A consumer brand wants a round robot vacuum and mop, made for it under contract. It is for households with hard floors, rugs and pets that want clean floors without daily work. The robot leaves its dock alone, cleans in daylight or darkness, keeps wet cloth off rugs, stays off stairs, and notices furniture that it touches or wedges under. The dock charges it, empties its dust, refills its water by time alone, and washes its cloth over a drained tray that will be shaped to suit. The owner must reach dust, filter, cloth and suction mouth without tools. Indoors it meets hair, grit, damp and detergent at 5 to 35 °C.

This is a premium product, but piece cost still counts at this volume. The maker has a toolroom, presses, moulding, finishing and assembly lines, and regular suppliers of cast, machined, rubber and electronic parts.

| Target | Value |
|---|---|
| Yearly volume | 200,000 |
| Body diameter, floor-cleaning parts excepted | 350 mm (dock) |
| Passes under | 115 mm |
| Mass | at most 4.5 kg |
| Rating | 14.4 V, 75 W |
| Running time at 75 W | 45 min |
| Sealed suction | 11 kPa |
| Width vacuumed | 150 mm |
| Dust / water held | 250 / 60 ml |
| Cloth force on floor, total | 6 N |
| Wet cloth clear of carpet, if carried over it | 9 mm |
| Speed | 0.25 m/s |
| Sill with ramped sides | 20 mm |
| Load on top | 200 N |
| Light sources | class 1, IEC 60825-1 |
| Dock contacts, on rear | 29 mm each side of centre, 56 mm up; 20 V, 1 A |
| Dock water nozzle, on rear | centre, 64 mm up |
| Dock dust port, on rear | 20 x 15 mm, centred 113 mm left, 42.5 mm up |

The designer's answer:

**What the numbers ask for**

At 3.9 kg the robot weighs 38 N. Three cases size it: mopping, when the cloth lifts part of that weight off the wheels; crossing a 20 mm sill; and 200 N on the highest point. Heights below are from the floor.

**Sharing a 350 mm disc**

The dock fixes the rear wall, so water and dust ports lie there and the mops work at the rear, over the tray. The suction mouth sits between the drive wheels, with the battery and a caster in front of it. The dust bin drops in from above, behind the mouth, which keeps the air path short.

For finding its way, a camera alone would let the robot end at the 87 mm body top, but in the dark it sees only as far as its lamp reaches. A spinning laser scanner works there and brings the height to 104 mm, inside the 115 mm limit. How it copes with sunlight has yet to be tried. Its beam runs at 92 mm, just over the body. A camera, two line lasers and a wall sensor find low obstacles, and four cliff sensors guard against stairs.

**Mopping without wetting rugs**

A dragged cloth rubs only at travelling speed, 0.25 m/s. Two 134 mm pads turning at 178 rpm rub at 1.25 m/s at the rim (π x 0.134 x 178/60), so they win. They turn in opposite directions and reach 16 mm past the body.

Each pad hangs on a 6 mm stainless spindle that slides in its driven sleeve. A spring of 0.6 mm wire gives 0.19 N/mm x 17.5 mm = 3.3 N. With the pad's weight this makes about 4 N, and at a friction of 0.8 the drive needs 0.8 x 4 x 0.047 m = 0.15 N m. It is rated at 0.2 N m.

Leaving the cloth in the dock for every rug would cost a trip each time. Instead a fork lifts the spindle 10.5 mm. The raised spring and pad need about 6 N; the small gear motor and M4 screw are rated at 25 N, and the screw holds without a brake. For mopping the fork sinks 2 mm below the cross pin, so only the spring presses.

Each disc's stem is an 11 mm hexagon with 0.25 mm of play in its socket, which a robot coming back for its discs would hardly hit. Stem and socket therefore have 45° lead-ins, which centre them from up to 2.5 mm off and leave 3 mm of the flats to drive. Being round, they can't line up the flats, so the drive must turn slowly until the socket drops over the stem.

**Keeping three wheels on the floor**

The belly is 13 mm up, so a 20 mm sill lifts the body at least 7 mm and rigid wheels would hang. Each 70 mm wheel therefore sits on a sprung arm that drops 26 mm. The gearcase is the arm, with its motor on the pivot, so the motor's leads hardly move.

Pushing the robot up a 30° ramp takes 38 x 0.5 x 0.035/2 = 0.33 N m per wheel, against 0.3 rated and 1.0 peak. Two gear stages of 12 to 46 teeth give only 15:1 and would ask 0.33/14.7 = 22 mN m of the motor; its 4 W at 5,000 rpm is 7.6 mN m. Three stages give 56:1 and 0.3 m/s. At the 1.0 N m peak the last pinion sees 54 N, or 54/(3.8 x 0.8 x 0.3) = 59 MPa. That is close to what acetal bears, so the current limit has to hold, and fatigue under repeated peaks needs a life test.

While mopping, the pads push up about 8 N behind the axle and the caster takes about 11 N. That leaves under 10 N per wheel, less the share of the floating brush. The arm springs press with about 8 N. If that is below the wheel load, the arms stay on their upper stops and the pads keep their force; the margin is so thin that both must be measured before the springs are fixed.

With the pads raised, the rear is heavy. The battery well already meets the caster well, so the pack cannot move forward. Three sintered steel weights, about 0.43 kg together, put the centre of mass an estimated 15 mm ahead of the axle. Without them it would be about 3 mm, and a full tank with damp pads would lift the caster.

**Getting dirt into the bin**

A 170 mm roller with six silicone fins turns at 1,330 rpm over a 176 mm mouth. A 15 W motor and 8.9:1 gearing give 0.085 N m. The whole brush housing pivots 51 mm behind the roller, so it follows the floor about 2 mm down and 6 mm up. A rubber bellows keeps it joined to the bin.

One side brush sweeps 39 mm beyond the body at the right front. Air passes through bin, filter and duct to a 50 W, 13 kPa fan at the right rear. Foam rings seal and cushion the fan.

**Feeling furniture**

The bumper moves back 4 mm and sways, and a switch 45° to each side tells where it was touched. The turret would strike low furniture above the bumper, so its cap slides 1.5 mm and trips a sensor; trials must show that furniture pressing down doesn't jam it. Its load passes through a ledge and four props to the chassis.

**Water without a level sensor**

The dock fills by time, so the tank has a relief valve that spills into the tray. A twin-outlet pump feeds both pads together, each through its own hose.

**Two hundred thousand a year**

This volume pays for moulds almost everywhere. Most walls lean 0.6°, and most edges where mould halves shut on each other lean 3°.

- Chassis, shell and bumper are PC-ABS for toughness; the top panels are ABS.
- Gearcases are glass-filled nylon, to hold their centre distances. Acetal gears run on nylon ones. Wheels, mops and side brush share the same motor pinion, first gear and second gear.
- The bin is clear SAN, so dust shows. The tank is welded PP.
- Foam and sheet rubber are die cut, the mop spindles, guide pins and caster's axle and stem headed, contacts stamped, springs coiled.

Motors, fan, pump, battery, bearings, sensors and screws are bought.

**Wiring, assembly and service**

The main board sits in front, the rear board beside the left mop, and a small board under the keys. Many of the longer leads run in moulded forks. The top brings one harness with a service loop.

Gearboxes, lidar, tank and brush are built aside. Most modules enter the chassis from above and the brush from below; then come the top and bumper, the battery and bottom cover from below, and last the caster, side brush, mop discs and bin. The lid is held by magnets and the bin lifts out. The brush guard unlatches and the mop discs pull off their spindles. A new battery means removing the side brush's screw and four cover screws.

**Verdict against the brief**

- Volume: suits the chosen processes; piece cost not costed.
- Body diameter: met, 350 mm.
- Height: met, 104 mm.
- Mass: met, 3.9 kg.
- Rating: met only by control. The main motors add up to 50 + 15 + 8 + 10 + 5 = 88 W before losses and electronics, so fan and roller are throttled to 75 W when everything runs.
- Running time: met with a new pack, 14.4 x 5.2/75 = 1 h. The 45 min take 75 % of its charge; an old pack at 5 °C is unproven and to be measured.
- Suction: the fan gives 13 kPa; the sealed path is to be tested.
- Width vacuumed: met, 170 mm.
- Dust: met, about 285 ml after filter and lid. Water: met, about 70 ml.
- Cloth force: met by calculation, 6.6 N from the springs.
- Cloth lift: met on short, firm pile only. The cloth rises 10.5 mm above the plane of the wheels, so they may sink no more than 1.5 mm; on deeper pile it is missed. The controller must therefore keep the robot off rugs that the owner marks as deep whenever it carries its discs. To vacuum these rugs unaided, it must leave the discs in the dock's tray, and for that a catch between tray and disc has still to be worked out: it must hold the disc down against its magnet while the lift pulls the spindle out, let it turn for washing, and free it when the robot takes it along. The model doesn't have this catch; without it, the owner has to pull the discs off first. Leaving them costs a second stop at the dock, and letting go and picking up again have to be tested.
- Speed: met, 0.3 m/s.
- Sill: to be tested. The front rim clears it at 24 mm, but belly (13 mm) and raised pads (10.5 mm) don't, the 20 mm caster roller needs the ramp, and grip is the limit: what the arm springs give with the belly aground must be worked out first.
- Load on top: to be tested. Shared evenly, it puts 8 MPa on the turret's three posts, but over the front post alone 200/(1.4 x 4.6) = 31 MPa, before any bending. That has to be added, and the post thickened if PC-ABS can't bear the sum.
- Light: each laser module is class 1; the whole robot is to be tested.
- Dock interfaces: met, all on the rear wall: contacts 29 mm out and 56 mm up, nozzle 64 mm up, port 20 x 15 mm, 113 mm left and 42.5 mm up.
- Access without tools: met for dust, filter, cloth and mouth.
- Stairs: to be tested. The front sensors leave about 23 mm to stop before the caster drops; none looks behind, so reversing needs known floor.
- Hair, grit, damp and detergent at 5 to 35 °C: not shown; roller bearings and stressed ABS and PC-ABS need trials.

Some weak spots remain open. Ballast is a tenth of the mass, and the caster still keeps only an estimated 2.4 N when everything is full and wet; if weighing shows less, it needs more ballast. The turret's posts hide nearly 30° of the scan. The left front has no side brush. A lost mop disc, and the top of the lift, show only in motor current.

design.py (build123d, millimetres) builds the pieces and their assembly, and ends with product, the parts list, where each made piece names the folder of its shop programs. Its other words: bodies: what moves as one, the first standing still; joins: how the copies of a body hold; joints: a tree, each at 0 in the pose drawn; stops: copies that meet at the end of a range; couples: gears, screws, belts and cables; followers: pushed along until they touch; rolls: how it runs on the floor; springs: their two ends; cables: drawn only; order: each copy with the way it comes from, and how far; show: about six seconds of the product at work; along: threaded on before the wire is fixed; bends: pressed aside as the other moves; limbs: a latch, tab or flap that bends as part of its piece; yearly: how many are made in a year; spec: the ratings, loads, sizes and flows of such a product; drives: what moves each axis. Part 1 of 5:

FILE: design.py
"""Robot vacuum and mop, 350 mm. It faces -y; +x is its left side."""

import functools
import math

from build123d import *


# Mouldings and their screws
SHELL, WALL, THIN, DRAFT = 2.8, 2, 1.6, 0.6
SHUT_OFF = 3  # lean of an edge along which the mould's halves shut on each other
PILOT, CLEAR, BOSS = 1.8, 2.5, 5  # for 2.2 thread-forming screws
BIG_PILOT, BIG_CLEAR, BIG_BOSS = 2.3, 3.2, 6  # for 2.9 thread-forming screws
SHRINK_PLAY = 0.9  # room in a hole or slot far from the others, for the scatter of two large mouldings' shrinkage
TIGHT, LEAD_IN = 0.09, 0.4  # interference and chamfer of a press fit in plastic
PIN_TIGHT, SHAFT_TIGHT = 0.02, 0.05  # less on small pins in filled nylon, and on the motors' knurled shafts
BOND = 0.12  # play of a glued seat
DOWEL, DOWEL_HOLE = 1.8, 2  # clocks a part that one screw holds
FOAM, THICK_FOAM, SQUEEZED = 2, 4, 0.7  # seals as cut, and the share of that which is left when fitted
SIDES = (1, -1)  # left, right

# Body
RADIUS, HEIGHT = 175, 104
BELLY, SKIRT, TOP = 13, 27, 87
UNDER, FLOOR = 28, 31  # faces of the chassis floor
CEILING, DECK = 81, 84  # faces of the top housing's deck
PANEL_R, PANEL_Z = 163.8, 84.2
SEAM_Y, SEAM_STEP_Y, SEAM_STEP_X, SEAM_GAP = -59.6, -47.7, (104, 122), 0.6
FRONT_R, REAR_R, TUB_TOP = 165, 171.6, 42  # chassis floor and its rear wall
NOSE_Y, NOSE_R = 4.5, 161.6  # front of the deck, set back for the bumper's stroke and sway
GAP_FRONT, GAP_REAR, GAP_SLANT = -6, 5, 40  # the gap behind the bumper, at the panel's edge
KEY_Y, KEY_PITCH, KEY_SIZE = -123, 20, (60.8, 15.5)
KEY_HINGE, KEY_GAP = 12, 0.3  # where the strip's tabs are held, and its play over the switches
KEY_BOARD_Z, KEY_SWITCH, KEY_SCREWS = 74.2, 5.1, [(s * 33, KEY_Y) for s in SIDES]
PANEL_SCREWS = [(s * x, y) for x, y in ((125, -75), (62, -128)) for s in SIDES]
PANEL_SEAT, PANEL_CUP = 78.5, 5.7
MAGNETS, MAGNET_Z = [(s * x, y) for x, y in ((122, -34), (45, 140)) for s in SIDES], 81.6
MAGNET_GAP = 1.5  # between each pair, so that a fingertip lifts the lid
MAGNET_BOSS = 8.6
PILLARS, PILLAR_Z = [(-45, 80), (70, 71), (133.5, 98), (-89, 139.5), (0, 153), (78, -132), (-78, -132)], 72
COVER_SCREWS = [(76, -118, 20.2), (-76, -118, 20.2), (145, 55, 23), (-145, 55, 23)]  # x, y, seat
DRAINS = [(-70, 41, 40), (-14, 77, -20), (64, 53, -25), (26, 94, 70), (0, 135, 0), (-44, 156, -10)]  # x, y, angle
PIN_HOLES, STUD, SKIRT_NOTCH_X = [(-81, 43), (-87, 75), (37, 127)], (127, 103), 57  # in the underside, over the mops
SKID_Z, SKID_LEAN = 21, 30
BAY_Z = 18  # the belly steps up to this level in front of the pads
VENT_X, VENT_Z, VENT_PITCH, VENT_COUNT = [(-131, -98), (-94, -74), (-70, -50)], 43, 3.6, 8
SPEAKER_ANGLE, SPEAKER_Z = 168, 60
CONTACT_X, CONTACT_Z, CONTACT_T, CONTACT_R = 29, 56, 0.5, 164.4
CONTACT, CONTACT_FACE, CONTACT_LEAD = (24, 18, 9.4, 1.5), 6.4, 8  # width, height, foot, bend radius
CONTACT_SEAT, CONTACT_DOWEL = 44, 6
INLET_Z, VALVE = 64, 10  # refill valve, and its square body
HANGER_Z, HANGER_DEPTH, HANGER_DOWEL = 76, 6.5, 6  # seat, hole and dowel of the bosses under the deck

# Forks that hold the harness: x, y, the way that it runs, and the gap
DECK_FORKS = [(-128, 22, 150, 2.4), (-100, -20, 90, 2.4), (-112, -62, 150, 2), (-72, -92, 160, 4.2)]
TANK_FORKS, HOOD_FORKS = [(-8, 82, 0, 6), (30, 82, 0, 6)], [(117, 0, 90, 9)]
ROOF_FORKS, FLOOR_FORKS = [(-76, -54, 140, 5)], [(50, 153, 155, 4)]
FORK_TOP = CEILING - 0.6  # the deck shuts the forks that stand under it

# Bumper and front window
STROKE, SWAY = 4, 2.5  # backward, and inward at a flank
STRIP_R, STRIP_Z, STRIP_SCREW_R, STRIP_ANGLES = (166.5, 171.9), 25.7, 168.3, (28, 56, 85)
STRIP_HOLE, STRIP_RECESS, STRIP_BOSS = 3, 5.1, 7  # wide, so that all six screws find their lugs
LUG_Z, LUG = 31.4, 4.6  # underside and section of the lugs for the strip
GUIDE_X, GUIDE_Y, STRIP_WEB_R = 102, -122, 163.6  # the strip is wider where it bears on its pegs
WINDOW_W, WINDOW_H, WINDOW_Z = 150, 42.4, 56
GLASS_W, GLASS_H, GLASS_Z, GLASS_R = 57, 30, 57, 169.3
LENS_Z, LAMP_Z = 51.3, 65
BEZEL_SCREW_X, BEZEL_SEAT = 82, 146
SPRING_X, SPRING_Z, SPRING_Y = 42, 50, (-166.4, -140)
BUMP_ANGLE, BUMP_SEAT, BUMP_EAR, BUMP_TRAVEL = 45, 51, 7, (-0.4, 4.6)  # a switch feels each half of the bumper
WALL_SENSOR_ANGLE, WALL_SENSOR_Z = 194.5, 57

# Sensors in the floor
CLIFFS = [(52, -148.5, 19), (-52, -148.5, 161), (156, -25, 90), (-156, -25, 90)]  # x, y, angle
CLIFF_SIZE, CLIFF_EAR = (26, 10.4), 17
CLIFF_LIP = 1.4  # the bottom cover's rim swells to this wall round the windows of the side sensors
CLIFF_NOTCH = 24  # their seats in the chassis floor are open toward its edge over this length
CARPET, DIMPLE_Z = (-31, -152), 20.6
LASER_X, LASER_Y, LASER_DOWEL, CAMERA_Y = 67, -131, -8, -150

# Lidar
LIDAR_Y, TURRET, SLOT_Z = -60, 35.7, (86.6, 97.4)
RECESS, RECESS_RIM, RING_Z = 42.5, 45.3, 82.6
LEDGE, LEDGE_Z, LEG_D, LEG_Z = 34, 80.4, 4.4, 75.8  # the cap slides on a ledge of the deck, its legs in slots
TURRET_STROKE, TURRET_SEATS, TURRET_SENSOR = 1.5, (39.2, 50), (39, -5)  # a blow pushes the cap back against its spring
TURRET_SPRING = (4, 0.35, TURRET_SEATS[1] - TURRET_SEATS[0])  # outside, wire, fitted length
LIDAR_Z, TABLE_Z, HEAD_R = 70, 81, 31
LIDAR_MOTOR, BELT_Z, BELT_D, DRUM_R, PULLEY_R, PULLEY_BORE = (-50, 5), 77.2, 2, 28, 4.5, 2.03
LIDAR_FEET = [(-47, -20), (47, -20), (46, 8), (-47, 28)]
INDEX_R, INDEX_TEETH = 23, 15
LIDAR_LEADS, ROTOR_LEAD = [(INDEX_R, 0), (0, -17.2), TURRET_SENSOR], (0, -12.4)  # holes for the leads

# Gears: module, teeth of the pinion, teeth of the wheel
STAGES = [(0.6, 12, 46), (0.7, 12, 46), (0.8, 12, 46)]
SIDE_STAGES = [*STAGES[:2], (0.8, 12, 38)]
ROLLER_STAGES = [(0.8, 12, 40), (0.8, 12, 32)]
SHIFT, BACKLASH = 0.3, 0.1
PLANES = [(1.9, 4.6), (4.9, 7.9), (8.2, 12)]  # faces of each stage, from the motor's flange
CASE_DEPTH, ROLLER_DEPTH = 12.3, 8.8
PIN_FLOOR, PIN_Z, PIN_OVER = 0.9, -1.5, 0.55  # the gear pins lie between two blind seats, which leave room for ISO 2338's longest
GEAR_PIN, ROLLER_PIN, PIN_RECESS = 14, 12, 1.5  # their lengths; the lid's seat reaches this far into the second gear
PINION_TOP = 7  # end of its hub, flush with the motor's shaft
GATE_R, GATE_GROOVE = 4, (3, 0.4)  # the scar of a gear's gate runs in a groove of its case: width and depth
ROLLER_PLANES = [(5.7, 8.5), (1.9, 5.4)]
BEARINGS = {"688": (8, 16, 5), "6801": (12, 21, 5), "6802": (15, 24, 5), "6803": (17, 26, 5)}
BEARING_Z = -4.6  # output bearing, in the frame of its gearcase
GUIDE_PIN, PIN_KNURL = (3, 44, 5.5, 1.5), 8  # shank, length, head, head height; length of the knurl at its tip

# Drive wheels
WHEEL_D, WHEEL_W, HUB_D, TREAD_BLOCKS = 70, 21, 60, 20
AXLE_Y, ARM_X = -1, 133.6
ARM_SLOPE, ARM_SWING, ARM_TURNS = 6, 27, (17, -3, -19.2)
LEVER, LEVER_LEAN, LEVER_W = 29, 13, 7
WELL_X, WELL_Y = (110.5, 148.3), (-75.5, 40)
HOOD_SCREWS, ANCHOR_Y, DROP_SWITCH = [(104.5, 7), (154.3, 16), (154.3, -47)], 28, (138.7, -36)
PLUNGER_ARM, PLUNGER_Z, PLUNGER_STROKE, SWITCH_H = 9.5, 60, 5, 10  # the drop switch feels the arm close behind its pivot

# Caster
CASTER_Y, CASTER_WELL, CASTER_TRAIL, CASTER_D, CASTER_W = -137, 49, 12, 20, 21
CASTER_ROOF, CASTER_NECK, CASTER_RIBS, CASTER_BAY = 37, 56, 47.5, CASTER_D + 1.2
CASTER_STEM, STEM_GROOVE, STEM_Z = (4, 38, 6.5, 1.5), (3.3, -34.9, -33.1), CASTER_BAY - 0.2  # it snaps into the neck, and pulls out by hand
CASTER_PIN = (3, 22, 2.4, 2.2)  # the roller's axle and its two journals, which snap into the fork

# Main brush
ROLLER_Y, ROLLER_Z, ROLLER_L, CORE_D, CORE_WALL, FINS, FIN_TWIST = -35, 21, 170, 20, 1.5, 6, 50
CHAMBER_R, MOUTH_W = 22.2, 177
GUARD_X, GUARD_Y, GUARD_Z, FLANGE_Z = 104.2, (-62, 3), 3.5, (19.8, 22.2)
LATCH_X, MOUTH_Y, GUARD_PEGS = 49, (-52, -19.6), [(25, -4), (-25, -4)]
RAMP, RAMP_Z, FLAP_BED = 50, 15.8, 1.2  # the guard's ramp begins above the belly; the flap lies sunk between its two ends
FRONT_FLAP = (MOUTH_W - 1, 20, 1)
SCRAPER = [(-19.5, GUARD_Z), (-21.4, 2.5), (-23.2, 0.6), (-22.4, 0), (-19.6, 2.1), (-16.2, 2.3), (-16.2, GUARD_Z)]
FLOAT_X, FLOAT_Y, FLOAT_ANGLE, FLOAT_DROP = 76, 16, 7, 2.5  # the floor carries the brush, which follows it up and down
TONGUE_X, TONGUE_Y, FLOAT_SCREW = 88.8, -66.5, 8.6  # off the floor, it hangs by two tongues on the bottom cover
ROLLER_CASE_X, ROLLER_TURNS, IDLE_FOOT, IDLE_LENGTH = 92, (-25, -6.5), 3.9, 11.1
ROLLER_LUGS = [(33, 10), (5.5, -26.5)]
THROAT_W, THROAT_Z, THROAT_Y, THROAT_PRESS = 64, (40, 56), -11, 1.9  # the bin folds the bellows by more than the hanging brush draws it away
ROOF = 56  # top of the battery and brush wells

# Side brush
SIDE_BRUSH, SIDE_TURNS, BRUSH_ARMS, BRUSH_R = (-117, -94), (35, -35, 80), 3, 64
BRUSH_TURN = 188
SIDE_LUGS = [(20, -15), (24, 33), (47, -14)]

# Mops
MOP_X, MOP_Y, MOP_LIFT, PAD_D, PAD_BORE, PAD_T, DISC_D = 67.3, 104, 10.5, 134, 30, 5, 124
MOP_CASE_Z, MOP_HEADING, MOP_LUGS = 49.5, 51, [(-15.8, -18.8), (-2, 24.5), (48, -19)]
LIFT_Y, LIFT_GUIDE, LIFT_Z, LIFT_FLANGE = -28.5, (12.5, -25.5), 57, 1.3
LIFT_HUB_Z, LIFT_FLAG_Y, LIFT_FLAG_Z = 46, -17, 54.4  # foot of the fork's long guide; the flag that tells when it is down
MOP_SINK = 2  # to mop, the fork goes this far under the cross pin, and the spring alone presses the pad
SPINDLE_D, SPINDLE_Z, CROSS_PIN_Z, CROSS_HOLE = 6, (14, 68.5), 65.6, 2
SOCKET_Z, STEM_AF, SLEEVE_Z, SPRING_SEAT = (8.5, 20), 11, (30.5, 79), 39
STEM_NOSE, SOCKET_MOUTH = 9, 14  # ends of the lead-ins by which a disc's stem and its socket find each other
FORK_Z = (56.6, 62, 64.6, 68)  # foot, underside, top, top of hubs and ribs
WATER_OUTLETS = [(90, 133), (-72, 141)]

# Air, water and supply
BIN_X, BIN_Y, BIN_TOP, BIN_WALL = 74, (-1.8, 54.5), 80, 2.2
FILTER_X, FILTER_Z, SEAL_W = (-64, 14), (38, 74), 4
TRAP_Y, TRAP_Z, TRAP_FLAP, TRAP_SEAT = (19, 43), (35, 50), (27, 19.5, 1), 72.6
BIN_CHAMFER, BIN_LATCH_Y, BIN_LATCH_W, BIN_LEDGE = 2, 26, 12, 69
BIN_KEY_Y, BIN_KEY, BIN_MAGNET, BIN_MAGNET_Z = 12.5, 6, (62.5, 45), 75
BIN_LATCH = (0.15, 1.15, 2.55)  # tip of the barb, inside and outside of its arm, beyond the bin's wall
BIN_PIN_LEAN = 0.7  # by so much the mould's pin under each barb is wider at its window
CHUTE_PLAY, CHUTE_R = 2.5, REAR_R + 0.2  # room round the trap door; the chute's end behind the dust port
FAN, FAN_D, FAN_Z, FAN_SCREWS = (-115, 74), 58, (46.4, 77.4), [(-151.5, 70), (-92, 46), (-129, 107)]
DUCT_SCREWS, CHUTE_SCREWS, CHUTE_TOP, PORT_X = [(25, 65)], [(109, 56), (97.5, 120)], 55, (103, 123)
TANK_PLAN, TANK_TOP = [(-36, 77), (36, 77), (36, 92), (11, 118), (-11, 118), (-36, 92)], 71
ELBOWS, ELBOW_H, TANK_VENT = [(0, 110, 20), (20, 90, 50)], 5.6, (-20, 88)  # x, y, heading
RELIEF, RELIEF_D = (6, 104), 6  # a full tank spills here, into the dock's tray
PUMP, PUMP_TOP = (72, 139), 64
BATTERY, BATTERY_AT = (135, 38, 38), (5, -88)
BATTERY_LEAD_Z, BATTERY_PLUG, BATTERY_PAD = 47, (7, 8, 13), (24, 16, 1.5)
FAN_LEAD, FAN_SEAL, FLAP, FILTER_T = 25, (FAN_D - 4, 30), (33, 22, 1), 9
# The counterweight and the two nose weights keep the caster down with a full tank and the pads raised
WEIGHT_PLAN, WEIGHT_HOLE, WEIGHT_POST_HOLE = [(86, -122), (92, -122), (132, -87), (132, -80), (86, -80)], 3.4, 7.6
WEIGHT_SCREW, WEIGHT_T, WEIGHT_CORNER = (94, -106), 25, 3
NOSE_WEIGHT, NOSE_WEIGHT_SCREW = [(26, -111.5), (26, -124.5), (39, -124.5), (39, -137), (59, -137), (59, -111.5)], (47, -120)  # the left one
FRONT_RIB_X = 60  # these ribs and the battery well keep the nose weights from turning
MAIN_BOARD_Z, MAIN_BOARD_SCREWS = 61, [(-56, -92), (58, -77), (-34, -129), (34, -129), (114, -89)]
MAIN_BOARD = [(-62, -86), (-62, -124), (-52, -134), (-40, -134), (-40, -146), (40, -146), (40, -134), (52, -134), (60, -124), (86, -124), (122, -96), (122, -82), (106, -82), (106, -70), (52, -70), (52, -86)]
REAR_BOARD_Z, REAR_BOARD_SCREWS = 61, [(92, 49), (113, 107), (136, 50)]
REAR_BOARD = [(83, 44), (150, 44), (150, 72), (140, 89), (127, 89), (127, 112), (83, 112)]
KEY_BOARD = [(-38, KEY_Y - 9), (38, KEY_Y - 9), (38, KEY_Y + 14), (-38, KEY_Y + 14)]
BOARD_T, BOARD_CORNER, BOARD_HOLE = 1.6, 1.5, 2.4

# Sockets: series, ways, x, y, angle. The link and the dock have plugs of their own, which fit no sensor or motor
MAIN_SOCKETS = {
    "battery": ("VH side", 5, 93.5, -78, 180), "supply": ("VH side", 3, 73, -78, 180), "link": ("GH", 6, 44, -90.5, 0), "roller": ("PH", 2, 57.5, -86, 0), "side brush": ("PH", 2, -57.5, -101, 90),
    "left wheel": ("PH", 6, 99, -101, 0), "left drop": ("GH", 2, 112, -97, 0), "left cliff": ("GH", 4, 95, -108.5, 0), "left bump": ("GH", 2, 83, -119.5, 0),
    "left laser": ("GH", 3, 70, -119.5, 0), "left front cliff": ("GH", 4, 44, -129.5, 0), "keys": ("GH", 10, 27, -141.5, 0), "camera": ("GH", 12, 6, -141.5, 0),
    "right wheel": ("PH", 6, -43, -95, 0), "right drop": ("GH", 2, -57.5, -109, 90), "right cliff": ("GH", 4, -48, -101.6, 0), "right bump": ("GH", 2, -57.5, -117, 90),
    "right laser": ("GH", 3, -48, -122.5, 0), "right front cliff": ("GH", 4, -44, -129.5, 0), "carpet": ("GH", 2, -34, -141.5, 0), "lidar": ("GH side", 9, -22, -89.8, 180),
}
REAR_SOCKETS = {
    "supply": ("VH side", 3, 105, 52, 0), "link": ("GH", 6, 119, 48.5, 0), "fan": ("XH", 6, 87.5, 63, 90), "right mop": ("PH", 2, 87.5, 76.5, 90), "left mop": ("PH", 2, 87.5, 84, 90),
    "left lift": ("GH", 5, 87.5, 93.5, 90), "right lift": ("GH", 5, 87.5, 105, 90), "pump": ("GH", 2, 95.5, 107.5, 0), "dock": ("XH", 2, 104, 107.5, 0),
}
KEY_SOCKETS = {"main": ("SH side", 10, 14, KEY_Y + 10.4, 180), "wall sensor": ("SH side", 4, -12, KEY_Y + 10.4, 180), "speaker": ("SH side", 2, -24, KEY_Y + 10.4, 180)}


def sin(degrees):
    return math.sin(math.radians(degrees))


def cos(degrees):
    return math.cos(math.radians(degrees))


def tan(degrees):
    return math.tan(math.radians(degrees))


def polar(r, angle, start=(0, 0)):
    return (start[0] + r * cos(angle), start[1] + r * sin(angle))


def both(places):
    """The places on the left, and their twins on the right."""
    return [(s * x, y) for s in SIDES for x, y in places]


def train(stages, turns):
    """The axes of a gear train, from the output back to the motor."""
    axes = [(0, 0)]
    for (module, small, large), turn in zip(stages[::-1], turns):
        axes.append(polar(module * (small + large) / 2, turn, axes[-1]))
    return axes


def phases(stages, turns):
    """How far each gear of the train is turned so that its teeth mesh."""
    angles = [0]
    for (_, small, large), turn in zip(stages[::-1], turns):
        angles.append(turn + 180 - (180 - large * (turn - angles[-1])) / small)
    return angles


def inside(frame, x, y, z=0):
    return tuple(frame.from_local_coords((x, y, z)))


ARM_AXES, MOP_AXES = train(STAGES, ARM_TURNS), train(STAGES, (0, 0, 0))
SIDE_AXES, ROLLER_AXES = train(SIDE_STAGES, SIDE_TURNS), train(ROLLER_STAGES, ROLLER_TURNS)
ARM_FRAMES = [Plane((s * ARM_X, AXLE_Y, WHEEL_D / 2), (0, -cos(ARM_SLOPE), sin(ARM_SLOPE)), (s, 0, 0)) for s in SIDES]
MOP_FRAMES = [Plane((s * MOP_X, MOP_Y, MOP_CASE_Z), (-s * sin(MOP_HEADING), cos(MOP_HEADING), 0), (0, 0, -1)) for s in SIDES]
SIDE_FRAME = Plane((*SIDE_BRUSH, FLOOR + CASE_DEPTH + THIN), (1, 0, 0), (0, 0, -1))
ROLLER_FRAME = Plane((ROLLER_CASE_X, ROLLER_Y, ROLLER_Z), (0, 0, 1), (1, 0, 0))
ARM_RADII, SIDE_RADII, ROLLER_RADII = (20, 17.4, 15, 13), (16.4, 17.4, 15, 13), (14, 17.2, 13)
_, PIVOT_Y, PIVOT_Z = inside(ARM_FRAMES[1], *ARM_AXES[3])
CREST_Z = inside(ARM_FRAMES[1], *ARM_AXES[1])[2] + ARM_RADII[1] + THIN
PLUNGER_Y = PIVOT_Y + PLUNGER_ARM
SEAL_GAP, THICK_SEAL_GAP = SQUEEZED * FOAM, SQUEEZED * THICK_FOAM
FAN_DECK, DUCT_FOOT, BIN_LID_Z = FAN_Z[0] - SEAL_GAP, FLOOR + SEAL_GAP, BIN_TOP + SEAL_GAP
LEVER_TURN = 90 - ARM_SLOPE - LEVER_LEAN
ARM_LUGS = [polar(24.6, 125), polar(24.6, -80), polar(18.5, LEVER_TURN, ARM_AXES[3])]
EYE_X, EYE_Y, EYE_Z = ARM_X + CASE_DEPTH + THIN / 2, PIVOT_Y - LEVER * sin(LEVER_LEAN), PIVOT_Z + LEVER * cos(LEVER_LEAN)
STRIP_SCREWS = both([polar(STRIP_SCREW_R, a - 90) for a in STRIP_ANGLES])
CLIFF_SCREWS = [polar(CLIFF_EAR, a, (x, y)) for x, y, a in CLIFFS]
WEIGHT_SCREWS = [WEIGHT_SCREW, *both([NOSE_WEIGHT_SCREW])]
CAP_LEGS = [polar(42.4, a) for a in (45, 135, 225, 315)]
HEAD_SCREWS = [polar(17.5, a) for a in (90, 200, 340)]
CONTACT_TURN = math.degrees(math.asin(CONTACT_X / RADIUS))
HANGER_ANGLES = (WALL_SENSOR_ANGLE, SPEAKER_ANGLE)
HANGERS = [polar(r, angle) for r, angle in zip((157, 158.6), HANGER_ANGLES)]
CONTACT_SCREWS = both([polar(CONTACT_R, 90 - CONTACT_TURN)])
BUMP_FRAMES = [Plane((*polar(FRONT_R - 5, s * BUMP_ANGLE - 90), BUMP_SEAT), (*polar(1, s * BUMP_ANGLE - 90), 0), (0, 0, 1)) for s in SIDES]
BUMP_SCREWS, BUMP_DOWELS = ([inside(frame, 0, way * s * BUMP_EAR)[:2] for frame, s in zip(BUMP_FRAMES, SIDES)] for way in SIDES)
FLOAT_SCREWS = both([(FLOAT_X, FLOAT_Y + FLOAT_SCREW)])
RAMP_FRAME = Plane((0, GUARD_Y[0], RAMP_Z), (1, 0, 0), (0, -sin(RAMP), -cos(RAMP)))  # y runs up the ramp, and z out of it
LASER_SCREWS, CAMERA_SCREWS, PUMP_SCREW = both([(LASER_X, LASER_Y + 5)]), both([(14, CAMERA_Y)]), polar(15, 150, PUMP)
DRIVE_FEET = [inside(f, *p)[:2] for f in MOP_FRAMES for p in MOP_LUGS[1:]] + [inside(SIDE_FRAME, *p)[:2] for p in SIDE_LUGS[1:]]
FRONT = Plane.XZ  # sketches in x and z; heights count forward
SIDE = Plane.YZ  # sketches in y and z; heights count to the left


# Sketches


def outline(corners, r=0):
    with BuildSketch() as sketch:
        Polygon(*corners, align=None)
        if r:
            fillet(sketch.vertices(), r)
    return sketch.face()


def rect(x0, x1, y0, y1, r=0):
    (x0, x1), (y0, y1) = sorted((x0, x1)), sorted((y0, y1))
    return outline([(x0, y0), (x1, y0), (x1, y1), (x0, y1)], r)


def panel(width, height, at, r=0):
    return rect(at[0] - width / 2, at[0] + width / 2, at[1] - height / 2, at[1] + height / 2, r)


def disc(d, at=(0, 0)):
    with BuildSketch() as sketch:
        with Locations(tuple(at[:2])):
            Circle(d / 2)
    return sketch.face()


def discs(d, places):
    return [disc(d, at) for at in places]


def pill(length, width, at=(0, 0), angle=0):
    with BuildSketch() as sketch:
        with Locations(tuple(at[:2])):
            SlotOverall(length, width, rotation=angle)
    return sketch.face()


def hexagon(flats, at=(0, 0)):
    return outline([polar(flats / 2 / cos(30), 60 * k, at) for k in range(6)])


def link(a, ra, b, rb):
    """Two circles and the tangents between them."""
    heading = math.degrees(math.atan2(b[1] - a[1], b[0] - a[0]))
    flare = math.degrees(math.acos((ra - rb) / math.dist(a, b)))
    with BuildSketch() as sketch:
        with BuildLine():
            tail = ThreePointArc(*(polar(ra, heading + t, a) for t in (flare, 180, -flare)))
            nose = ThreePointArc(*(polar(rb, heading + t, b) for t in (-flare, 0, flare)))
            Line(tail @ 1, nose @ 0)
            Line(nose @ 1, tail @ 0)
        make_face()
    return sketch.face()


def merged(*faces, less=(), within=None):
    with BuildSketch() as sketch:
        for face in faces:
            add(face)
        for face in less:
            add(face, mode=Mode.SUBTRACT)
        if within:
            add(within, mode=Mode.INTERSECT)
    return sketch.faces().sort_by(SortBy.AREA)[-1]


def grown(face, amount, corners=Kind.INTERSECTION):
    with BuildSketch() as sketch:
        add(face)
        offset(amount=amount, kind=corners)
    return sketch.face()


def squircle(half, at=(0, 0)):
    """The turret's rounded square: four flat arcs and four tight ones."""
    corner, reach = 8.5, 25.5
    blend = math.degrees(math.atan2(corner, corner + reach))
    r = half + reach - math.hypot(corner, corner + reach)
    with BuildSketch() as sketch:
        with BuildLine():
            for turn in range(0, 360, 90):
                CenterArc(polar(-reach, turn, at), half + reach, turn - blend, 2 * blend)
                CenterArc(polar(corner * math.sqrt(2), turn + 45, at), r, turn + blend, 90 - 2 * blend)
        make_face()
    return sketch.face()


@functools.cache
def teeth(module, count):
    """A 20 degree involute gear; pinions are shifted out, and their wheels in."""
    shift, r = SHIFT if count < 17 else -SHIFT, module * count / 2
    root, tip, base = r + (shift - 1.25) * module, r + (shift + 0.95) * module, r * cos(20)

    def half(radius):
        roll = math.acos(min(base / radius, 1))
        return math.degrees((math.pi / 2 + 2 * shift * tan(20) - BACKLASH) / count + tan(20) - math.radians(20) - math.tan(roll) + roll)

    flank, edges = [(radius, half(radius)) for radius in (root, (max(root, base) + tip) / 2, tip)], []
    for k in range(count):
        rise, fall = ([polar(radius, 360 * k / count + way * angle) for radius, angle in flank] for way in (-1, 1))
        edges += [Edge.make_three_point_arc(*rise), Edge.make_line(rise[2], fall[2]), Edge.make_three_point_arc(*fall[::-1])]
        edges.append(Edge.make_line(fall[0], polar(root, 360 * (k + 1) / count - flank[0][1])))
    return Face(Wire(edges))


# Features


def drawn(sketch, z0, z1, lean=DRAFT, on=Plane.XY):
    """The sketch extruded from z0 to z1, its sides leaning in by the draft."""
    solids, start = [], on.offset(z0)
    way = on.z_dir if z1 > z0 else -on.z_dir
    for face in sketch if isinstance(sketch, list) else [sketch]:
        with BuildPart() as tool:
            extrude(start * face, abs(z1 - z0), dir=way)
            if lean:
                draft([f for f in tool.faces() if abs(f.normal_at().dot(way)) < 0.5], Plane(start.origin, z_dir=way), lean)
        solids += tool.solids()
    return solids


def pad(sketch, z0, z1, lean=DRAFT, on=Plane.XY):
    add(drawn(sketch, z0, z1, lean, on))


def pocket(sketch, z0, z1, lean=DRAFT, on=Plane.XY):
    add(drawn(sketch, z0, z1, lean, on), mode=Mode.SUBTRACT)


def trim(sketch, z0, z1, lean=DRAFT, on=Plane.XY):
    add(drawn(sketch, z0, z1, lean, on), mode=Mode.INTERSECT)


def hollow(sketch, mouth, floor, r, lean=DRAFT):
    """A pocket whose walls meet its floor in a radius."""
    with BuildPart() as tool:
        pad(sketch, mouth, floor, lean)
        fillet(tool.edges().group_by(Axis.Z)[-1 if floor > mouth else 0], r)
    add(tool.part, mode=Mode.SUBTRACT)


def roots(walls, z, r):
    """The feet of these walls, which leave the level z in a radius."""
    ground = disc(4 * RADIUS)
    for wall in walls:
        way = math.copysign(1, wall.center().Z - z)
        with BuildPart() as foot:
            pad(ground, z, z - way, 0)
            add(wall)
            fillet(foot.faces().filter_by_position(Axis.Z, z - 0.01, z + 0.01).sort_by(SortBy.AREA)[-1].inner_wires()[0].edges(), r)
            trim(ground, z, z + 1.5 * way * r, 0)
        add(foot.part)


def holes(d, places, z0, z1, on=Plane.XY):
    pocket(discs(d, places), z0, z1, 0, on)


def bores(d, places, mouth, floor):
    """Seats with a lead-in at the mouth."""
    holes(d, places, mouth, floor)
    pocket(discs(d + LEAD_IN, places), mouth, mouth + math.copysign(LEAD_IN, floor - mouth), 27)


def journal(d, root, tip):
    """A seat for a bearing or hub on the axis, with a lead-in at its tip."""
    ease = tip + math.copysign(LEAD_IN, root - tip)
    pad(disc(d), root, ease, 0)
    pad(disc(d), ease, tip, 27)


def bosses(places, root, seat, d=BOSS, pilot=PILOT, depth=None, on=Plane.XY):
    """Screw bosses from root to seat, cored down to the wall unless a depth is given."""
    pad(discs(d, places), seat, root, -DRAFT, on)
    pocket(discs(pilot, places), seat, seat + math.copysign(depth or abs(seat - root), root - seat), DRAFT, on)


def dowelled(screws, dowels, root, seat, depth=None):
    """Screw bosses, each with a rib out to the dowel that clocks its part."""
    pad([link(screw, 0.9, dowel, 1.2) for screw, dowel in zip(screws, dowels)], seat, root, -DRAFT)
    pad(discs(DOWEL, dowels), seat, seat + math.copysign(1.4, seat - root), 4)
    bosses(screws, root, seat, depth=depth)


def cable_forks(forks, root, tip):
    pad([pill(5, 1.6, polar(gap / 2 + 0.8, heading + 90 * s, (x, y)), heading) for x, y, heading, gap in forks for s in SIDES], root, tip)


def turned(profile, mode=Mode.ADD):
    """The profile, in radius and height, revolved about z."""
    revolve(Plane.XZ * outline(profile), Axis.Z, mode=mode)


def lofted(*sections, on=Plane.XY, mode=Mode.ADD, ruled=True):
    loft([on.offset(z) * face for face, z in sections], ruled=ruled, mode=mode)


def mirrored(piece, about):
    with BuildPart() as part:
        add(piece)
        mirror(about=about, mode=Mode.REPLACE)
    return part.part


# Shell


def behind(y):
    """All that lies behind the slanted gap which starts at y."""
    edge = [(PANEL_R, y), polar(30, GAP_SLANT, (PANEL_R, y)), (PANEL_R + 30, 200)]
    return outline(edge + [(-x, y) for x, y in edge[::-1]])


def groove():
    """The trough between the rim and the top panels."""
    turned([(0, DECK), (169.5, DECK), (171.7, TOP), (171.7, TOP + 1), (0, TOP + 1)], Mode.SUBTRACT)


def shell_plan(inset=0):
    rear = merged(disc(2 * (RADIUS - inset)), within=behind(GAP_REAR + 1.4 * inset))
    return merged(rear, merged(disc(2 * (NOSE_R - inset), (0, NOSE_Y)), within=rect(-RADIUS, RADIUS, -RADIUS, 20)))


def rear_openings():
    """Exhaust slots, contact windows, refill hole and dust port."""
    slots = [rect(x0, x1, z, z + 1.7) for x0, x1 in VENT_X for z in (VENT_Z + k * VENT_PITCH for k in range(VENT_COUNT))]
    contacts = [pill(21, 8, (s * CONTACT_X, CONTACT_Z)) for s in SIDES]
    return [*slots, *contacts, disc(8, (0, INLET_Z)), rect(*PORT_X, *TRAP_Z, 3)]  # refill hole and dust port


def speaker_slots():
    y = RADIUS * sin(SPEAKER_ANGLE)
    return [pill(length, 1.6, (y, SPEAKER_Z + 3.2 * k)) for k, length in zip(range(-2, 3), (8, 14, 16, 14, 8))]


def bin_well(more=0):
    return rect(-BIN_X - 3.6 - more, BIN_X + 3.6 + more, BIN_Y[0] - 1.6 - more, BIN_Y[1] + 1.6 + more, 4 + more)


def bin_key(more=0):
    """A rib on the bin's right end runs in a channel of the well, so that the bin goes in one way only."""
    return rect(-BIN_X - BIN_KEY - more, 1 - BIN_X, BIN_KEY_Y - 1.1 - more, BIN_KEY_Y + 1.1 + more)


def well_plan(more=0):
    return merged(bin_well(more), bin_key(1 + more))


def on_turret(face):
    return Pos(0, LIDAR_Y) * face


def ring_plan(more=0):
    """The cap's foot, with a tongue that covers its spring."""
    return merged(squircle(RECESS - 0.5 + more), rect(-3.5 - more, 3.5 + more, 0, TURRET_SEATS[1] + more))


def turret_seat():
    """The ledge, slots and spring trough of the cap, and the props that lead a foot's weight to the chassis."""
    slots = [(x, y + LIDAR_Y + TURRET_STROKE / 2) for x, y in CAP_LEGS]
    feet = [(x, y + LIDAR_Y) for x, y in LIDAR_FEET]
    half, (front, rear) = TURRET_SPRING[0] / 2 + 0.3, TURRET_SEATS
    pad(on_turret(squircle(RECESS + 4)), CEILING, LEDGE_Z, 0)
    pad([pill(9.6, 8.2, at, 90) for at in slots], LEDGE_Z, LEG_Z + 0.2)
    pad(on_turret(rect(-half - THIN, half + THIN, front - 4, rear + THIN)), CEILING, RING_Z - 2 * half - THIN)
    pad(discs(7.6, feet), CEILING, LIDAR_Z + THIN + 0.2)
    pocket(discs(4.8, feet), LIDAR_Z + THIN, LEDGE_Z)
    pocket(on_turret(squircle(LEDGE)), LEDGE_Z, DECK, 0)
    pocket(on_turret(merged(ring_plan(0.3), Pos(0, TURRET_STROKE) * ring_plan(0.3))), RING_Z, DECK, 0)
    pocket([pill(LEG_D + TURRET_STROKE + 0.3, LEG_D + 0.5, at, 90) for at in slots], RING_Z, LEG_Z)
    pocket(on_turret(rect(-half, half, front - 2.4, rear)), RING_Z, RING_Z - 2 * half)
    pocket(on_turret(turret_flag(0.6, TURRET_STROKE)), LEDGE_Z, RING_Z, 0)


def well_ribs():
    """They locate the bin against the push of its seals."""
    front, side = BIN_Y[0] - 0.15, BIN_X + 0.15
    return [*(rect(x - 0.6, x + 0.6, front - 2.6, front) for x in (-58, 58)), *(rect(s * side, s * (side + 4.6), y - 0.6, y + 0.6) for s, y in ((1, 6), (-1, 6), (-1, 46)))]


def front_opening():
    """Behind the bumper the wall is left out, and beside it the wall stops above the chassis floor."""
    front = drawn(rect(-2 * RADIUS, 2 * RADIUS, -2 * RADIUS, -4), SKIRT, CEILING, SHUT_OFF)
    return front + drawn(rect(-FRONT_R - 0.6, FRONT_R + 0.6, -20, 20), SKIRT, FLOOR + 0.3, SHUT_OFF)


def well_notches():
    """For throat, filter and trap door."""
    notches = (
        (rect(-42.5, 42.5, -8, 0), 66),
        (rect(FILTER_X[0] - 11, FILTER_X[1] + 11, BIN_Y[1] - 2, 62), BIN_TOP),
        (rect(BIN_X, 84, TRAP_Y[0] - 8.3, TRAP_Y[1] + 8.3), CHUTE_TOP + 3),
    )
    return [drawn(plan, FLOOR, top, SHUT_OFF)[0] for plan, top in notches]


def panel_holes(d):
    """The inner two locate the front panel; the outer two are slots."""
    return [pill(d + SHRINK_PLAY, d, at) for at in PANEL_SCREWS[:2]] + discs(d, PANEL_SCREWS[2:])


def make_top_housing():
    with BuildPart() as ribs:
        pad(well_ribs(), CEILING - 4, FLOOR + 0.3, -0.5)
        pocket(bin_plan(0.15), BIN_TOP, FLOOR)
        pocket(bin_well(), CEILING - 4, CEILING - 11, 30)  # lead-in
    with BuildPart() as cove:  # between the rear wall and the deck
        pad(merged(disc(2 * RADIUS - SHELL), within=behind(GAP_REAR + 1)), CEILING, CEILING - WALL, 0)
        hollow(disc(2 * (RADIUS - SHELL)), SKIRT, CEILING, WALL / 2)
    with BuildPart() as part:
        pad(shell_plan(), SKIRT, TOP)
        groove()
        pocket(shell_plan(SHELL), SKIRT, CEILING)
        add(cove.part)
        for tool in front_opening():
            add(tool, mode=Mode.SUBTRACT)
        pocket([rect(s * SKIRT_NOTCH_X - 0.6, s * SKIRT_NOTCH_X + 0.6, 160, 170) for s in SIDES], SKIRT, SKIRT + 1.5, 3)
        # Finger notch behind the lid
        pad(rect(-22, 22, 158, 169.6, 4), CEILING, DECK - 4.5)
        pocket(rect(-20, 20, 160, 168.6, 3), DECK, DECK - 2.5, 5)
        # Bin well
        pad(well_plan(WALL), CEILING, FLOOR + 0.3)
        roots(drawn(bin_well(WALL), CEILING, FLOOR), CEILING, WALL / 2)
        pocket(well_plan(), DECK, FLOOR)
        add(well_notches(), mode=Mode.SUBTRACT)
        add(ribs.part)
        turret_seat()
        holes(4, [(k * KEY_PITCH, KEY_Y) for k in (-1, 0, 1)], CEILING, DECK)
        # Cups for the panel's bosses and the lid's magnets
        pad(panel_holes(9.4), CEILING, PANEL_SEAT - 1.8)
        pocket(panel_holes(PANEL_CUP), DECK, PANEL_SEAT)
        pocket(panel_holes(CLEAR), PANEL_SEAT - 2, PANEL_SEAT, 0)
        pad(discs(MAGNET_BOSS + SHRINK_PLAY + 2 * THIN, MAGNETS), CEILING, MAGNET_Z - 1.6, 0)
        pad(discs(9, MAGNETS), MAGNET_Z - 1.6, MAGNET_Z - MAGNET_GAP - 4.4)
        holes(MAGNET_BOSS + SHRINK_PLAY, MAGNETS, DECK, MAGNET_Z)  # the magnets centre the lid
        bores(6 + BOND, MAGNETS, MAGNET_Z, MAGNET_Z - MAGNET_GAP - 3)
        pad([panel(1.4, 12, (x, 98)) for x in (-12, 8)], CEILING, TANK_TOP + THIN)  # these hold the tank down
        pad(discs(2, ELBOWS), CEILING, TANK_TOP + THIN + ELBOW_H + 0.2)  # and these its elbows
        bosses(PILLARS, CEILING, PILLAR_Z, BIG_BOSS, BIG_PILOT)
        pad(rect(-0.8, 0.8, 162, RADIUS - 2), CEILING, INLET_Z + VALVE / 2 + 0.2)  # holds the refill valve down
        holes(12, [inside(frame, *MOP_AXES[3])[:2] for frame in MOP_FRAMES], CEILING, CEILING + 1.4)  # room for the mop motors' rear bearings
        cable_forks(DECK_FORKS, CEILING, CEILING - 6)
        dowelled(HANGERS, [polar(HANGER_DOWEL, angle + 90, at) for at, angle in zip(HANGERS, HANGER_ANGLES)], CEILING, HANGER_Z, HANGER_DEPTH)
        bosses(KEY_SCREWS, CEILING, KEY_BOARD_Z + BOARD_T, depth=5.4)
        for tool in rear_slide() + speaker_slide():
            add(tool, mode=Mode.SUBTRACT)
    return part.part


def rear_slide():
    with BuildPart() as tool:
        pad(rear_openings(), -100, -RADIUS - 10, 0, FRONT)
        pocket(disc(2 * (RADIUS - SHELL - 0.7)), 0, TOP, 0)
    return [tool.part]


def speaker_slide():
    with BuildPart() as tool:
        pad(speaker_slots(), -165, -RADIUS - 10, 0, SIDE)
    return [tool.part]


def seam_plan(side):
    """The top panels' outline: side 1 behind the stepped seam, -1 in front of it."""
    inner, outer = SEAM_STEP_X
    half = [(inner, SEAM_Y), (outer, SEAM_STEP_Y), (RADIUS, SEAM_STEP_Y)]
    line = [(x, y + side * SEAM_GAP / 2) for x, y in [*((-x, y) for x, y in half[::-1]), *half]]
    with BuildSketch() as sketch:
        Polygon(*line, (RADIUS, side * RADIUS), (-RADIUS, side * RADIUS), align=None)
        fillet([v for v in sketch.vertices() if abs(v.X) < PANEL_R], 12)
    return sketch.face()


def top_panel(side):
    turned([(0, PANEL_Z), (PANEL_R, PANEL_Z), (PANEL_R, TOP - 0.5), (PANEL_R - 0.5, TOP), (0, TOP)])
    trim(seam_plan(side), PANEL_Z - 1, TOP + 1, 0)
    pocket(squircle(RECESS, (0, LIDAR_Y)), PANEL_Z, TOP, 0)
    pocket(squircle(RECESS_RIM, (0, LIDAR_Y)), TOP, TOP - 2, 63)


def key_tabs(more=0):
    """The button strip hangs on three tabs, whose ends the panel holds down."""
    return [rect(k * KEY_PITCH - 2.5 - more, k * KEY_PITCH + 2.5 + more, KEY_Y + 5.8, KEY_Y + KEY_HINGE + 4 + more, 1) for k in (-1, 0, 1)]


def make_front_panel():
    with BuildPart() as part:
        top_panel(-1)
        pocket(pill(*KEY_SIZE, (0, KEY_Y)), PANEL_Z, TOP, 0)
        pocket([*key_tabs(0.15), panel(4, 3, (0, KEY_Y + KEY_HINGE + 4))], PANEL_Z, DECK + 1.3, 0)  # with room for the scar of the strip's gate
        bosses(PANEL_SCREWS, PANEL_Z, PANEL_SEAT)
    return part.part


def make_lid():
    with BuildPart() as part:
        top_panel(1)
        pad(discs(MAGNET_BOSS, MAGNETS), PANEL_Z, MAGNET_Z, 0)
        bores(6 + BOND, MAGNETS, MAGNET_Z, MAGNET_Z + 3)
    return part.part


def make_button_strip():
    length, width = KEY_SIZE
    with BuildPart() as part:
        pad(pill(length - 0.5, width - 0.5, (0, KEY_Y)), TOP - 1.8, TOP, 0)
        chamfer(part.edges().group_by(Axis.Z)[-1], 0.3)
        pad(key_tabs(), DECK, DECK + 1.25, 0)
        pocket(rect(-length, length, KEY_Y, KEY_Y + KEY_HINGE), DECK, DECK + 0.2, 0)  # necks, which bend
        pad(discs(3, [(k * KEY_PITCH, KEY_Y) for k in (-1, 0, 1)]), TOP - 1.8, KEY_BOARD_Z + BOARD_T + KEY_SWITCH + KEY_GAP)  # plungers
        pocket([panel(1, 4, (s * 11, KEY_Y)) for s in SIDES], TOP, TOP - 0.3, 0)  # marks between the keys
    return part.part


def turret_flag(more=0, travel=0):
    x, y = TURRET_SENSOR
    return rect(x - 0.7 - more, x + 0.7 + more, y - 4.5 - more, y - 0.5 + more + travel)


def make_turret_cap():
    low, high = SLOT_Z
    with BuildPart() as posts:
        pad(squircle(TURRET + 2.9), low, high, 10)
        pocket(squircle(TURRET + 1.5), low, high, 13)
        trim(merged(*(Rot(0, 0, a) * rect(0, 60, -w / 2, w / 2) for a, w in ((-90, 4.6), (32, 7), (148, 7)))), low, high, 0)
    with BuildPart() as part:
        pad(squircle(TURRET + 1), high, HEIGHT, 8.6)
        fillet(part.edges().group_by(Axis.Z)[-1], 0.6)
        hollow(squircle(TURRET - 1), high, HEIGHT - WALL, WALL / 2, 8.6)
        add(posts.part)
        add(turret_ring())
        bosses(CAP_LEGS, RING_Z, LEG_Z, d=LEG_D)
        pad(rect(-1.9, 1.9, TURRET_SEATS[0] - THIN, TURRET_SEATS[0]), RING_Z, RING_Z - TURRET_SPRING[0])  # the spring bears here
        pad(turret_flag(), RING_Z, LIDAR_Z + THIN + 3)
    return part.part


def turret_ring():
    with BuildPart() as part:
        pad(ring_plan(), RING_Z, DECK, 0)
        pad(squircle(TURRET + 4.5), DECK, SLOT_Z[0], 30)
        pocket(squircle(TURRET + 1.5), SLOT_Z[0], RING_Z, -DRAFT)
    return part.part


# Bumper


def window_plan(more=0):
    return panel(WINDOW_W + 2 * more, WINDOW_H + 2 * more, (0, WINDOW_Z), 11 + more)


def wall_sensor_window():
    return pill(34, 12, (RADIUS * sin(WALL_SENSOR_ANGLE), WALL_SENSOR_Z))

def make_bumper():
    with BuildPart() as fittings:
        # Lugs for the strip, and bosses for the bezel
        pad([merged(disc(LUG, (x, y)), rect(x - LUG / 2, x + LUG / 2, y, -RADIUS)) for x, y in STRIP_SCREWS], LUG_Z, LUG_Z + LUG, 0)
        holes(PILOT, STRIP_SCREWS, LUG_Z, LUG_Z + LUG)
        bosses(both([(BEZEL_SCREW_X, WINDOW_Z)]), BEZEL_SEAT + 12, BEZEL_SEAT, d=4.6, depth=5.6, on=FRONT)
        trim(disc(2 * RADIUS - 3), SKIRT, TOP, 0)
    with BuildPart() as room:
        pad(disc(2 * (RADIUS - SHELL)), SKIRT, DECK)
        trim(outline([(-RADIUS, SKIRT), (10, SKIRT), (10, CEILING + 1.7), (-RADIUS, CEILING - 0.2)]), -RADIUS, RADIUS, 0, SIDE)
        fillet(room.faces().sort_by(Axis.Z)[-1].edges().filter_by(GeomType.LINE, reverse=True), WALL / 2)
    with BuildPart() as part:
        pad(disc(2 * RADIUS), SKIRT, TOP)
        groove()
        add(room.part, mode=Mode.SUBTRACT)
        pocket(disc(2 * (NOSE_R + SWAY) + 0.6, (0, NOSE_Y - STROKE + SWAY)), CEILING - 2, DECK, 0)
        add(fittings.part)
        pocket(behind(GAP_FRONT - 0.5), TOP, SKIRT)
        pocket(window_plan(0.25), RADIUS, 150, -DRAFT, FRONT)
        pocket(wall_sensor_window(), -RADIUS, -158, 3, SIDE)
    return part.part


def make_bumper_strip():
    ring = merged(disc(2 * STRIP_R[1]), less=[disc(2 * STRIP_R[0])], within=rect(-RADIUS, RADIUS, -RADIUS, -9))
    guides = [rect(s * (GUIDE_X - 5), s * (GUIDE_X + 6), GUIDE_Y + 6, -RADIUS, 2) for s in SIDES]
    slides = [rect(s * 154, s * RADIUS, -60, -53, 1) for s in SIDES]
    webs = [merged(outline([(0, 0), *(polar(200, s * a - 90) for a in (STRIP_ANGLES[0] - 1, STRIP_ANGLES[1] + 2))]), less=[disc(2 * STRIP_WEB_R)]) for s in SIDES]
    with BuildPart() as part:
        pad(merged(ring, *webs, *guides, *slides, within=disc(2 * STRIP_R[1])), STRIP_Z, STRIP_Z + WALL)
        pad(discs(STRIP_BOSS, STRIP_SCREWS), STRIP_Z, LUG_Z)
        pocket(discs(STRIP_RECESS, STRIP_SCREWS), STRIP_Z, LUG_Z - WALL, 1)
        holes(STRIP_HOLE, STRIP_SCREWS, STRIP_Z, LUG_Z)
        # Each slot guides by its inner flank only: pushed at one side, the bumper swings about the other side's peg
        pocket([panel(5.7, 4 + STROKE, (s * (GUIDE_X + 0.5), GUIDE_Y - STROKE / 2), 1) for s in SIDES], STRIP_Z, LUG_Z, 0)
        pocket([pill(CLIFF_SIZE[0] + STROKE + SWAY, CLIFF_SIZE[1] + 2 * SWAY - 1, (x, y - STROKE), a) for x, y, a in CLIFFS[2:]], STRIP_Z, LUG_Z, 0)  # room to sway past the side sensors
    return part.part


def bezel_strut(y):
    """Lower and upper side of the strut in front of each ear, this far forward."""
    half = 4 + (y - BEZEL_SEAT) * tan(SHUT_OFF)
    return WINDOW_Z - half, WINDOW_Z + half


def make_window_bezel():
    face_r = RADIUS - 0.3

    def scoop(side, wall):
        mouth = rect(side * (50 - wall), side * (73 + wall), WINDOW_Z - 19 - wall, WINDOW_Z + 19 + wall, 9.3 + wall)
        floor = rect(side * (64 - wall), side * (72 + wall), WINDOW_Z - 16 - wall, WINDOW_Z + 16 + wall, 3.5 + wall)
        return (mouth, 169), (floor, BEZEL_SEAT - wall)

    with BuildPart() as part:
        pad(window_plan(), 150, RADIUS, 0, FRONT)
        pocket(disc(2 * (face_r - WALL)), SKIRT, TOP, 0)
        pad(panel(GLASS_W + 6.2, GLASS_H + 5.2, (0, GLASS_Z), 7.6), 167.5, RADIUS, -25, FRONT)
        trim(window_plan(), 150, RADIUS, 0, FRONT)
        for s in SIDES:
            lofted(*scoop(s, THIN), on=FRONT)
        pad([rect(s * 71, s * (BEZEL_SCREW_X + 4), WINDOW_Z - 4, WINDOW_Z + 4, 2) for s in SIDES], BEZEL_SEAT - THIN, BEZEL_SEAT, 0, FRONT)
        for s in SIDES:
            lofted(*((rect(s * 73, s * (WINDOW_W / 2 + more), *bezel_strut(y)), y) for more, y in ((0.2, BEZEL_SEAT), (0, 158))), on=FRONT)
        seats = both([(SPRING_X, SPRING_Z)])
        pad(discs(7.6, seats), -SPRING_Y[0], 172, 0, FRONT)
        pad(discs(4, seats), -SPRING_Y[0], -SPRING_Y[0] - 4, 5, FRONT)
        trim(disc(2 * face_r), SKIRT, TOP, 0)
        pocket(panel(GLASS_W + 2.6, GLASS_H + 1.6, (0, GLASS_Z), 5.8), 167.5, RADIUS + 1, -25, FRONT)
        for s in SIDES:
            lofted(*scoop(s, 0), on=FRONT, mode=Mode.SUBTRACT)
        pocket([pill(28, 4, (s * (LASER_X + 1), WINDOW_Z), 90) for s in SIDES], BEZEL_SEAT, BEZEL_SEAT - THIN, 0, FRONT)
        holes(CLEAR, both([(BEZEL_SCREW_X, WINDOW_Z)]), BEZEL_SEAT, BEZEL_SEAT - THIN, FRONT)
    return part.part


def glass_room():
    with BuildPart() as room:
        pad(panel(GLASS_W - 3, GLASS_H - 3, (0, GLASS_Z), 3.5), 160, RADIUS, DRAFT, FRONT)
        trim(disc(2 * GLASS_R - 3.4), SKIRT, TOP, 0)
        fillet(room.faces().sort_by(Axis.Y)[0].edges(), WALL / 4)
    return room.part


def make_sensor_glass():
    with BuildPart() as marks:
        pad(merged(panel(52.6, 9.6, (0, LAMP_Z), 2.6), less=[panel(51, 8, (0, LAMP_Z), 1.8)]), 160, RADIUS, 0, FRONT)
        pocket(disc(2 * GLASS_R - 0.7), SKIRT, TOP, 0)
    with BuildPart() as part:
        pad(panel(GLASS_W, GLASS_H, (0, GLASS_Z), 5), 160, RADIUS, DRAFT, FRONT)
        trim(disc(2 * GLASS_R), SKIRT, TOP, 0)
        add([glass_room(), marks.part], mode=Mode.SUBTRACT)
        holes(11, [(0, LENS_Z)], 160, RADIUS, FRONT)
    return part.part


# Underside


def sensor_dimples():
    """The front cliff sensors lie in shallow hollows; the right one shares its hollow with the carpet sensor."""
    (*left, left_angle), (*right, right_angle) = CLIFFS[:2]
    return [pill(CLIFF_SIZE[0] + 2, CLIFF_SIZE[1] + 1.4, left, left_angle), link(CARPET, 7.2, polar(7.8, right_angle, right), 7.2)]


def dish(inset, lift):
    """The belly: flat in the middle, and rising most gently at the front, where it meets steps."""
    with BuildPart() as part:
        for a, b, z in ((144, 116, BELLY), (154, 134, BELLY + 3.6), (FRONT_R - inset - 0.4, FRONT_R - inset - 0.4, SKIRT - 3)):
            with BuildSketch(Plane.XY.offset(z + lift)):
                Ellipse(a + 0.01, b)
        loft()
        pad(disc(2 * (FRONT_R - inset) + 0.4), SKIRT - 3 + lift, UNDER, 0)
        pocket(disc(2 * (39 + 0.1 * lift), SIDE_BRUSH), BELLY - 0.3 + lift, 17.6 + lift, 72)  # scooped out round the side brush
        pocket(sensor_dimples(), DIMPLE_Z + lift, BELLY + lift, -45)
        pad(disc(2 * (14.4 - inset), SIDE_BRUSH), 17 + lift, 26 + lift, -4)
        pocket(outline([(24, BELLY + lift), (34, BAY_Z + lift), (RADIUS, BAY_Z + lift), (RADIUS, 0), (24, 0)]), -RADIUS, RADIUS, 0, SIDE)
        pocket(mop_bay(inset), UNDER, 0, -DRAFT)
    return part.part


def mop_bay(more):
    """Where the cover stands back from the two pads."""
    r, cusp = PAD_D / 2 + 1.2 + more, 20 - more
    rise = math.sqrt((r + cusp) ** 2 - MOP_X**2)
    web = merged(outline([(-MOP_X, MOP_Y), (0, MOP_Y - rise), (MOP_X, MOP_Y)]), less=[disc(2 * cusp, (0, MOP_Y - rise))])
    tail = outline([(-125, 79 - more), (125, 79 - more), (190, 122 - more), (190, 190), (-190, 190), (-190, 122 - more)])
    return merged(*discs(2 * r, both([(MOP_X, MOP_Y)])), web, tail)


def cradles():
    """Ribs on each side of the brush housing's two straps."""
    return [panel(2.2, 12, (s * FLOAT_X + k * 6.5, FLOAT_Y)) for s in SIDES for k in SIDES]


def cliff_windows(more=0):
    return [pill(CLIFF_SIZE[0] + 1 + 2 * more, CLIFF_SIZE[1] + 0.4 + 2 * more, (x, y), a) for x, y, a in CLIFFS]


def cover_openings():
    x0, x1 = WELL_X
    wells = [outline([(s * x, y) for x, y in ((x0, -47), (141, -47), (141, -50.5), (x1, -50.5), (x1, 24), (141, 24), (141, WELL_Y[1]), (x0, WELL_Y[1]))], 1) for s in SIDES]
    brush = rect(-GUARD_X - 2.3, GUARD_X + 2.3, GUARD_Y[0] - 1.5, GUARD_Y[1] + 1.4, 11)
    return [*wells, brush, *cliff_windows(), disc(CASTER_WELL, (0, CASTER_Y)), disc(12, CARPET), disc(11, SIDE_BRUSH)]


def make_bottom_cover():
    with BuildPart() as fittings:
        for x, y, seat in COVER_SCREWS:
            pad(disc(10, (x, y)), seat + 1.8, BELLY, -DRAFT)
        pad([panel(6, 3, at) for at in both([(TONGUE_X, TONGUE_Y + 0.5)])], BELLY + 1, FLANGE_Z[0] - (FLOAT_Y - TONGUE_Y) * sin(FLOAT_DROP), 0)  # rests for the tongues
        add(dish(0.8, 0.8), mode=Mode.INTERSECT)
    with BuildPart() as room:
        add(dish(2.4, SHELL))
        shelf = room.edges().filter_by_position(Axis.Z, BAY_Z + SHELL - 0.1, BAY_Z + SHELL + 0.1).filter_by_position(Axis.Y, 0, RADIUS)
        fillet(shelf.filter_by(GeomType.CIRCLE), WALL / 2)  # under the rim of the pads' bay
    with BuildPart() as part:
        add(dish(0, 0))
        pad(cliff_windows(CLIFF_LIP)[2:], SKIRT - 3, UNDER, 0)
        add(room.part, mode=Mode.SUBTRACT)
        pocket(panel(BATTERY[0] + 3, 30, BATTERY_AT, 3), BELLY + WALL, BELLY + 5, -DRAFT)  # the battery lies here
        pocket(rect(-RADIUS, RADIUS, -RADIUS, 16), STRIP_Z - 0.3, UNDER + 1, 0)
        add(fittings.part)
        for x, y, seat in COVER_SCREWS:
            pocket(disc(6.4, (x, y)), seat, BELLY, -DRAFT)
        holes(BIG_CLEAR, COVER_SCREWS, BELLY, UNDER)
        pocket(cover_openings(), BELLY, UNDER, -DRAFT)
        pocket(disc(44, (0, CASTER_Y + 10)), BELLY - 0.1, BELLY + 1.2, 82)  # eased behind the caster
        pocket(rect(-57, 57, -103, -69, 3), BELLY, BELLY + 0.3, 0)  # field for the rating label
    return part.part


# Chassis


def floor_plan():
    return merged(disc(2 * FRONT_R), merged(disc(2 * REAR_R), within=behind(GAP_REAR + 4)), *(wheel_well(s, WALL) for s in SIDES))


def battery_well(more=0):
    return panel(BATTERY[0] + 3 + 2 * more, BATTERY[1] + 2 + 2 * more, BATTERY_AT, 3 + more)


def battery_notch():
    """The plug and its leads follow the pack out through this slot."""
    end = BATTERY_AT[0] + BATTERY[0] / 2
    return rect(end - 1, end + BATTERY_PLUG[0] + 1, BATTERY_AT[1] - 6, BATTERY_AT[1] + 9, 1)


def brush_bridge(more=0, half=86):
    return rect(-half, half, -62 - more, -7.8 + more)


def wheel_well(side, more=0):
    return rect(side * (WELL_X[0] - more), side * (WELL_X[1] + more), WELL_Y[0] - more, WELL_Y[1] + more, 1 + more)


def skid(more=0):
    return merged(rect(-17 - more, 17 + more, 141 - more, RADIUS + 10, 10 + more), within=disc(2 * (REAR_R - 2.6 + more)))


def rear_wall():
    return merged(disc(2 * REAR_R), less=[disc(2 * (REAR_R - 2.2))], within=behind(GAP_REAR + 4))


def floor_ribs():
    """They tie the wells together, above the floor and under it."""
    above = [rect(-109, -81, 24, 25.8), rect(75, 109, -77.4, -75.6), *(rect(s * FRONT_RIB_X, s * (FRONT_RIB_X + 1.8), -109, -136) for s in SIDES), *(rect(s * 149.5, s * 166, 38, 39.8) for s in SIDES)]
    below = [*(rect(s * 108.5, s * 110.3, -40, 40) for s in SIDES), rect(-109, 109, 26, 27.8), *(rect(x - 0.9, x + 0.9, 6, 27) for x in (-50, 0, 50))]
    return above, below


def chassis_posts():
    """Cored posts under the front of the main board and the side of the rear board."""
    return MAIN_BOARD_SCREWS[2:] + REAR_BOARD_SCREWS[2:]


def caster_neck():
    """The ribbed socket of the caster's stem; its four fingers close on the groove."""
    at, roof, bore = (0, CASTER_Y), CASTER_ROOF + WALL, CASTER_STEM[0] + 0.2
    ribs = [Pos(*at) * Rot(0, 0, angle) * rect(1, reach, -0.9, 0.9) for angle, reach in ((0, 25.8), (45, 25.8), (90, 28), (135, 25.8), (180, 25.8))]
    pad(ribs, roof, CASTER_RIBS)
    pad(rect(-0.9, 0.9, CASTER_Y - 25, CASTER_Y - 1), roof, roof + 2.6, 0)
    pad(disc(7, at), CASTER_NECK, roof, -DRAFT)
    pocket(disc(bore + 0.2, at), CASTER_ROOF, CASTER_NECK - 2, 0.5)
    pocket(disc(bore + 1, at), CASTER_ROOF, CASTER_ROOF + 0.6, 35)
    pocket(disc(bore - 0.1, at), CASTER_NECK - 2, CASTER_NECK - 0.9, 20)
    holes(STEM_GROOVE[0] + 0.1, [at], CASTER_ROOF, CASTER_NECK)
    pocket(disc(bore, at), CASTER_NECK, CASTER_NECK - 0.5, 42)
    add(neck_slits(), mode=Mode.SUBTRACT)


def neck_slits():
    return drawn(merged(panel(9, 1.5, (0, CASTER_Y)), panel(1.5, 9, (0, CASTER_Y))), CASTER_NECK, CASTER_RIBS + 1, SHUT_OFF)


def floor_drains():
    return [pill(9, 3.4, (x, y), a) for x, y, a in DRAINS]


def pillars():
    return drawn(discs(9.6, PILLARS), PILLAR_Z, UNDER, -DRAFT)
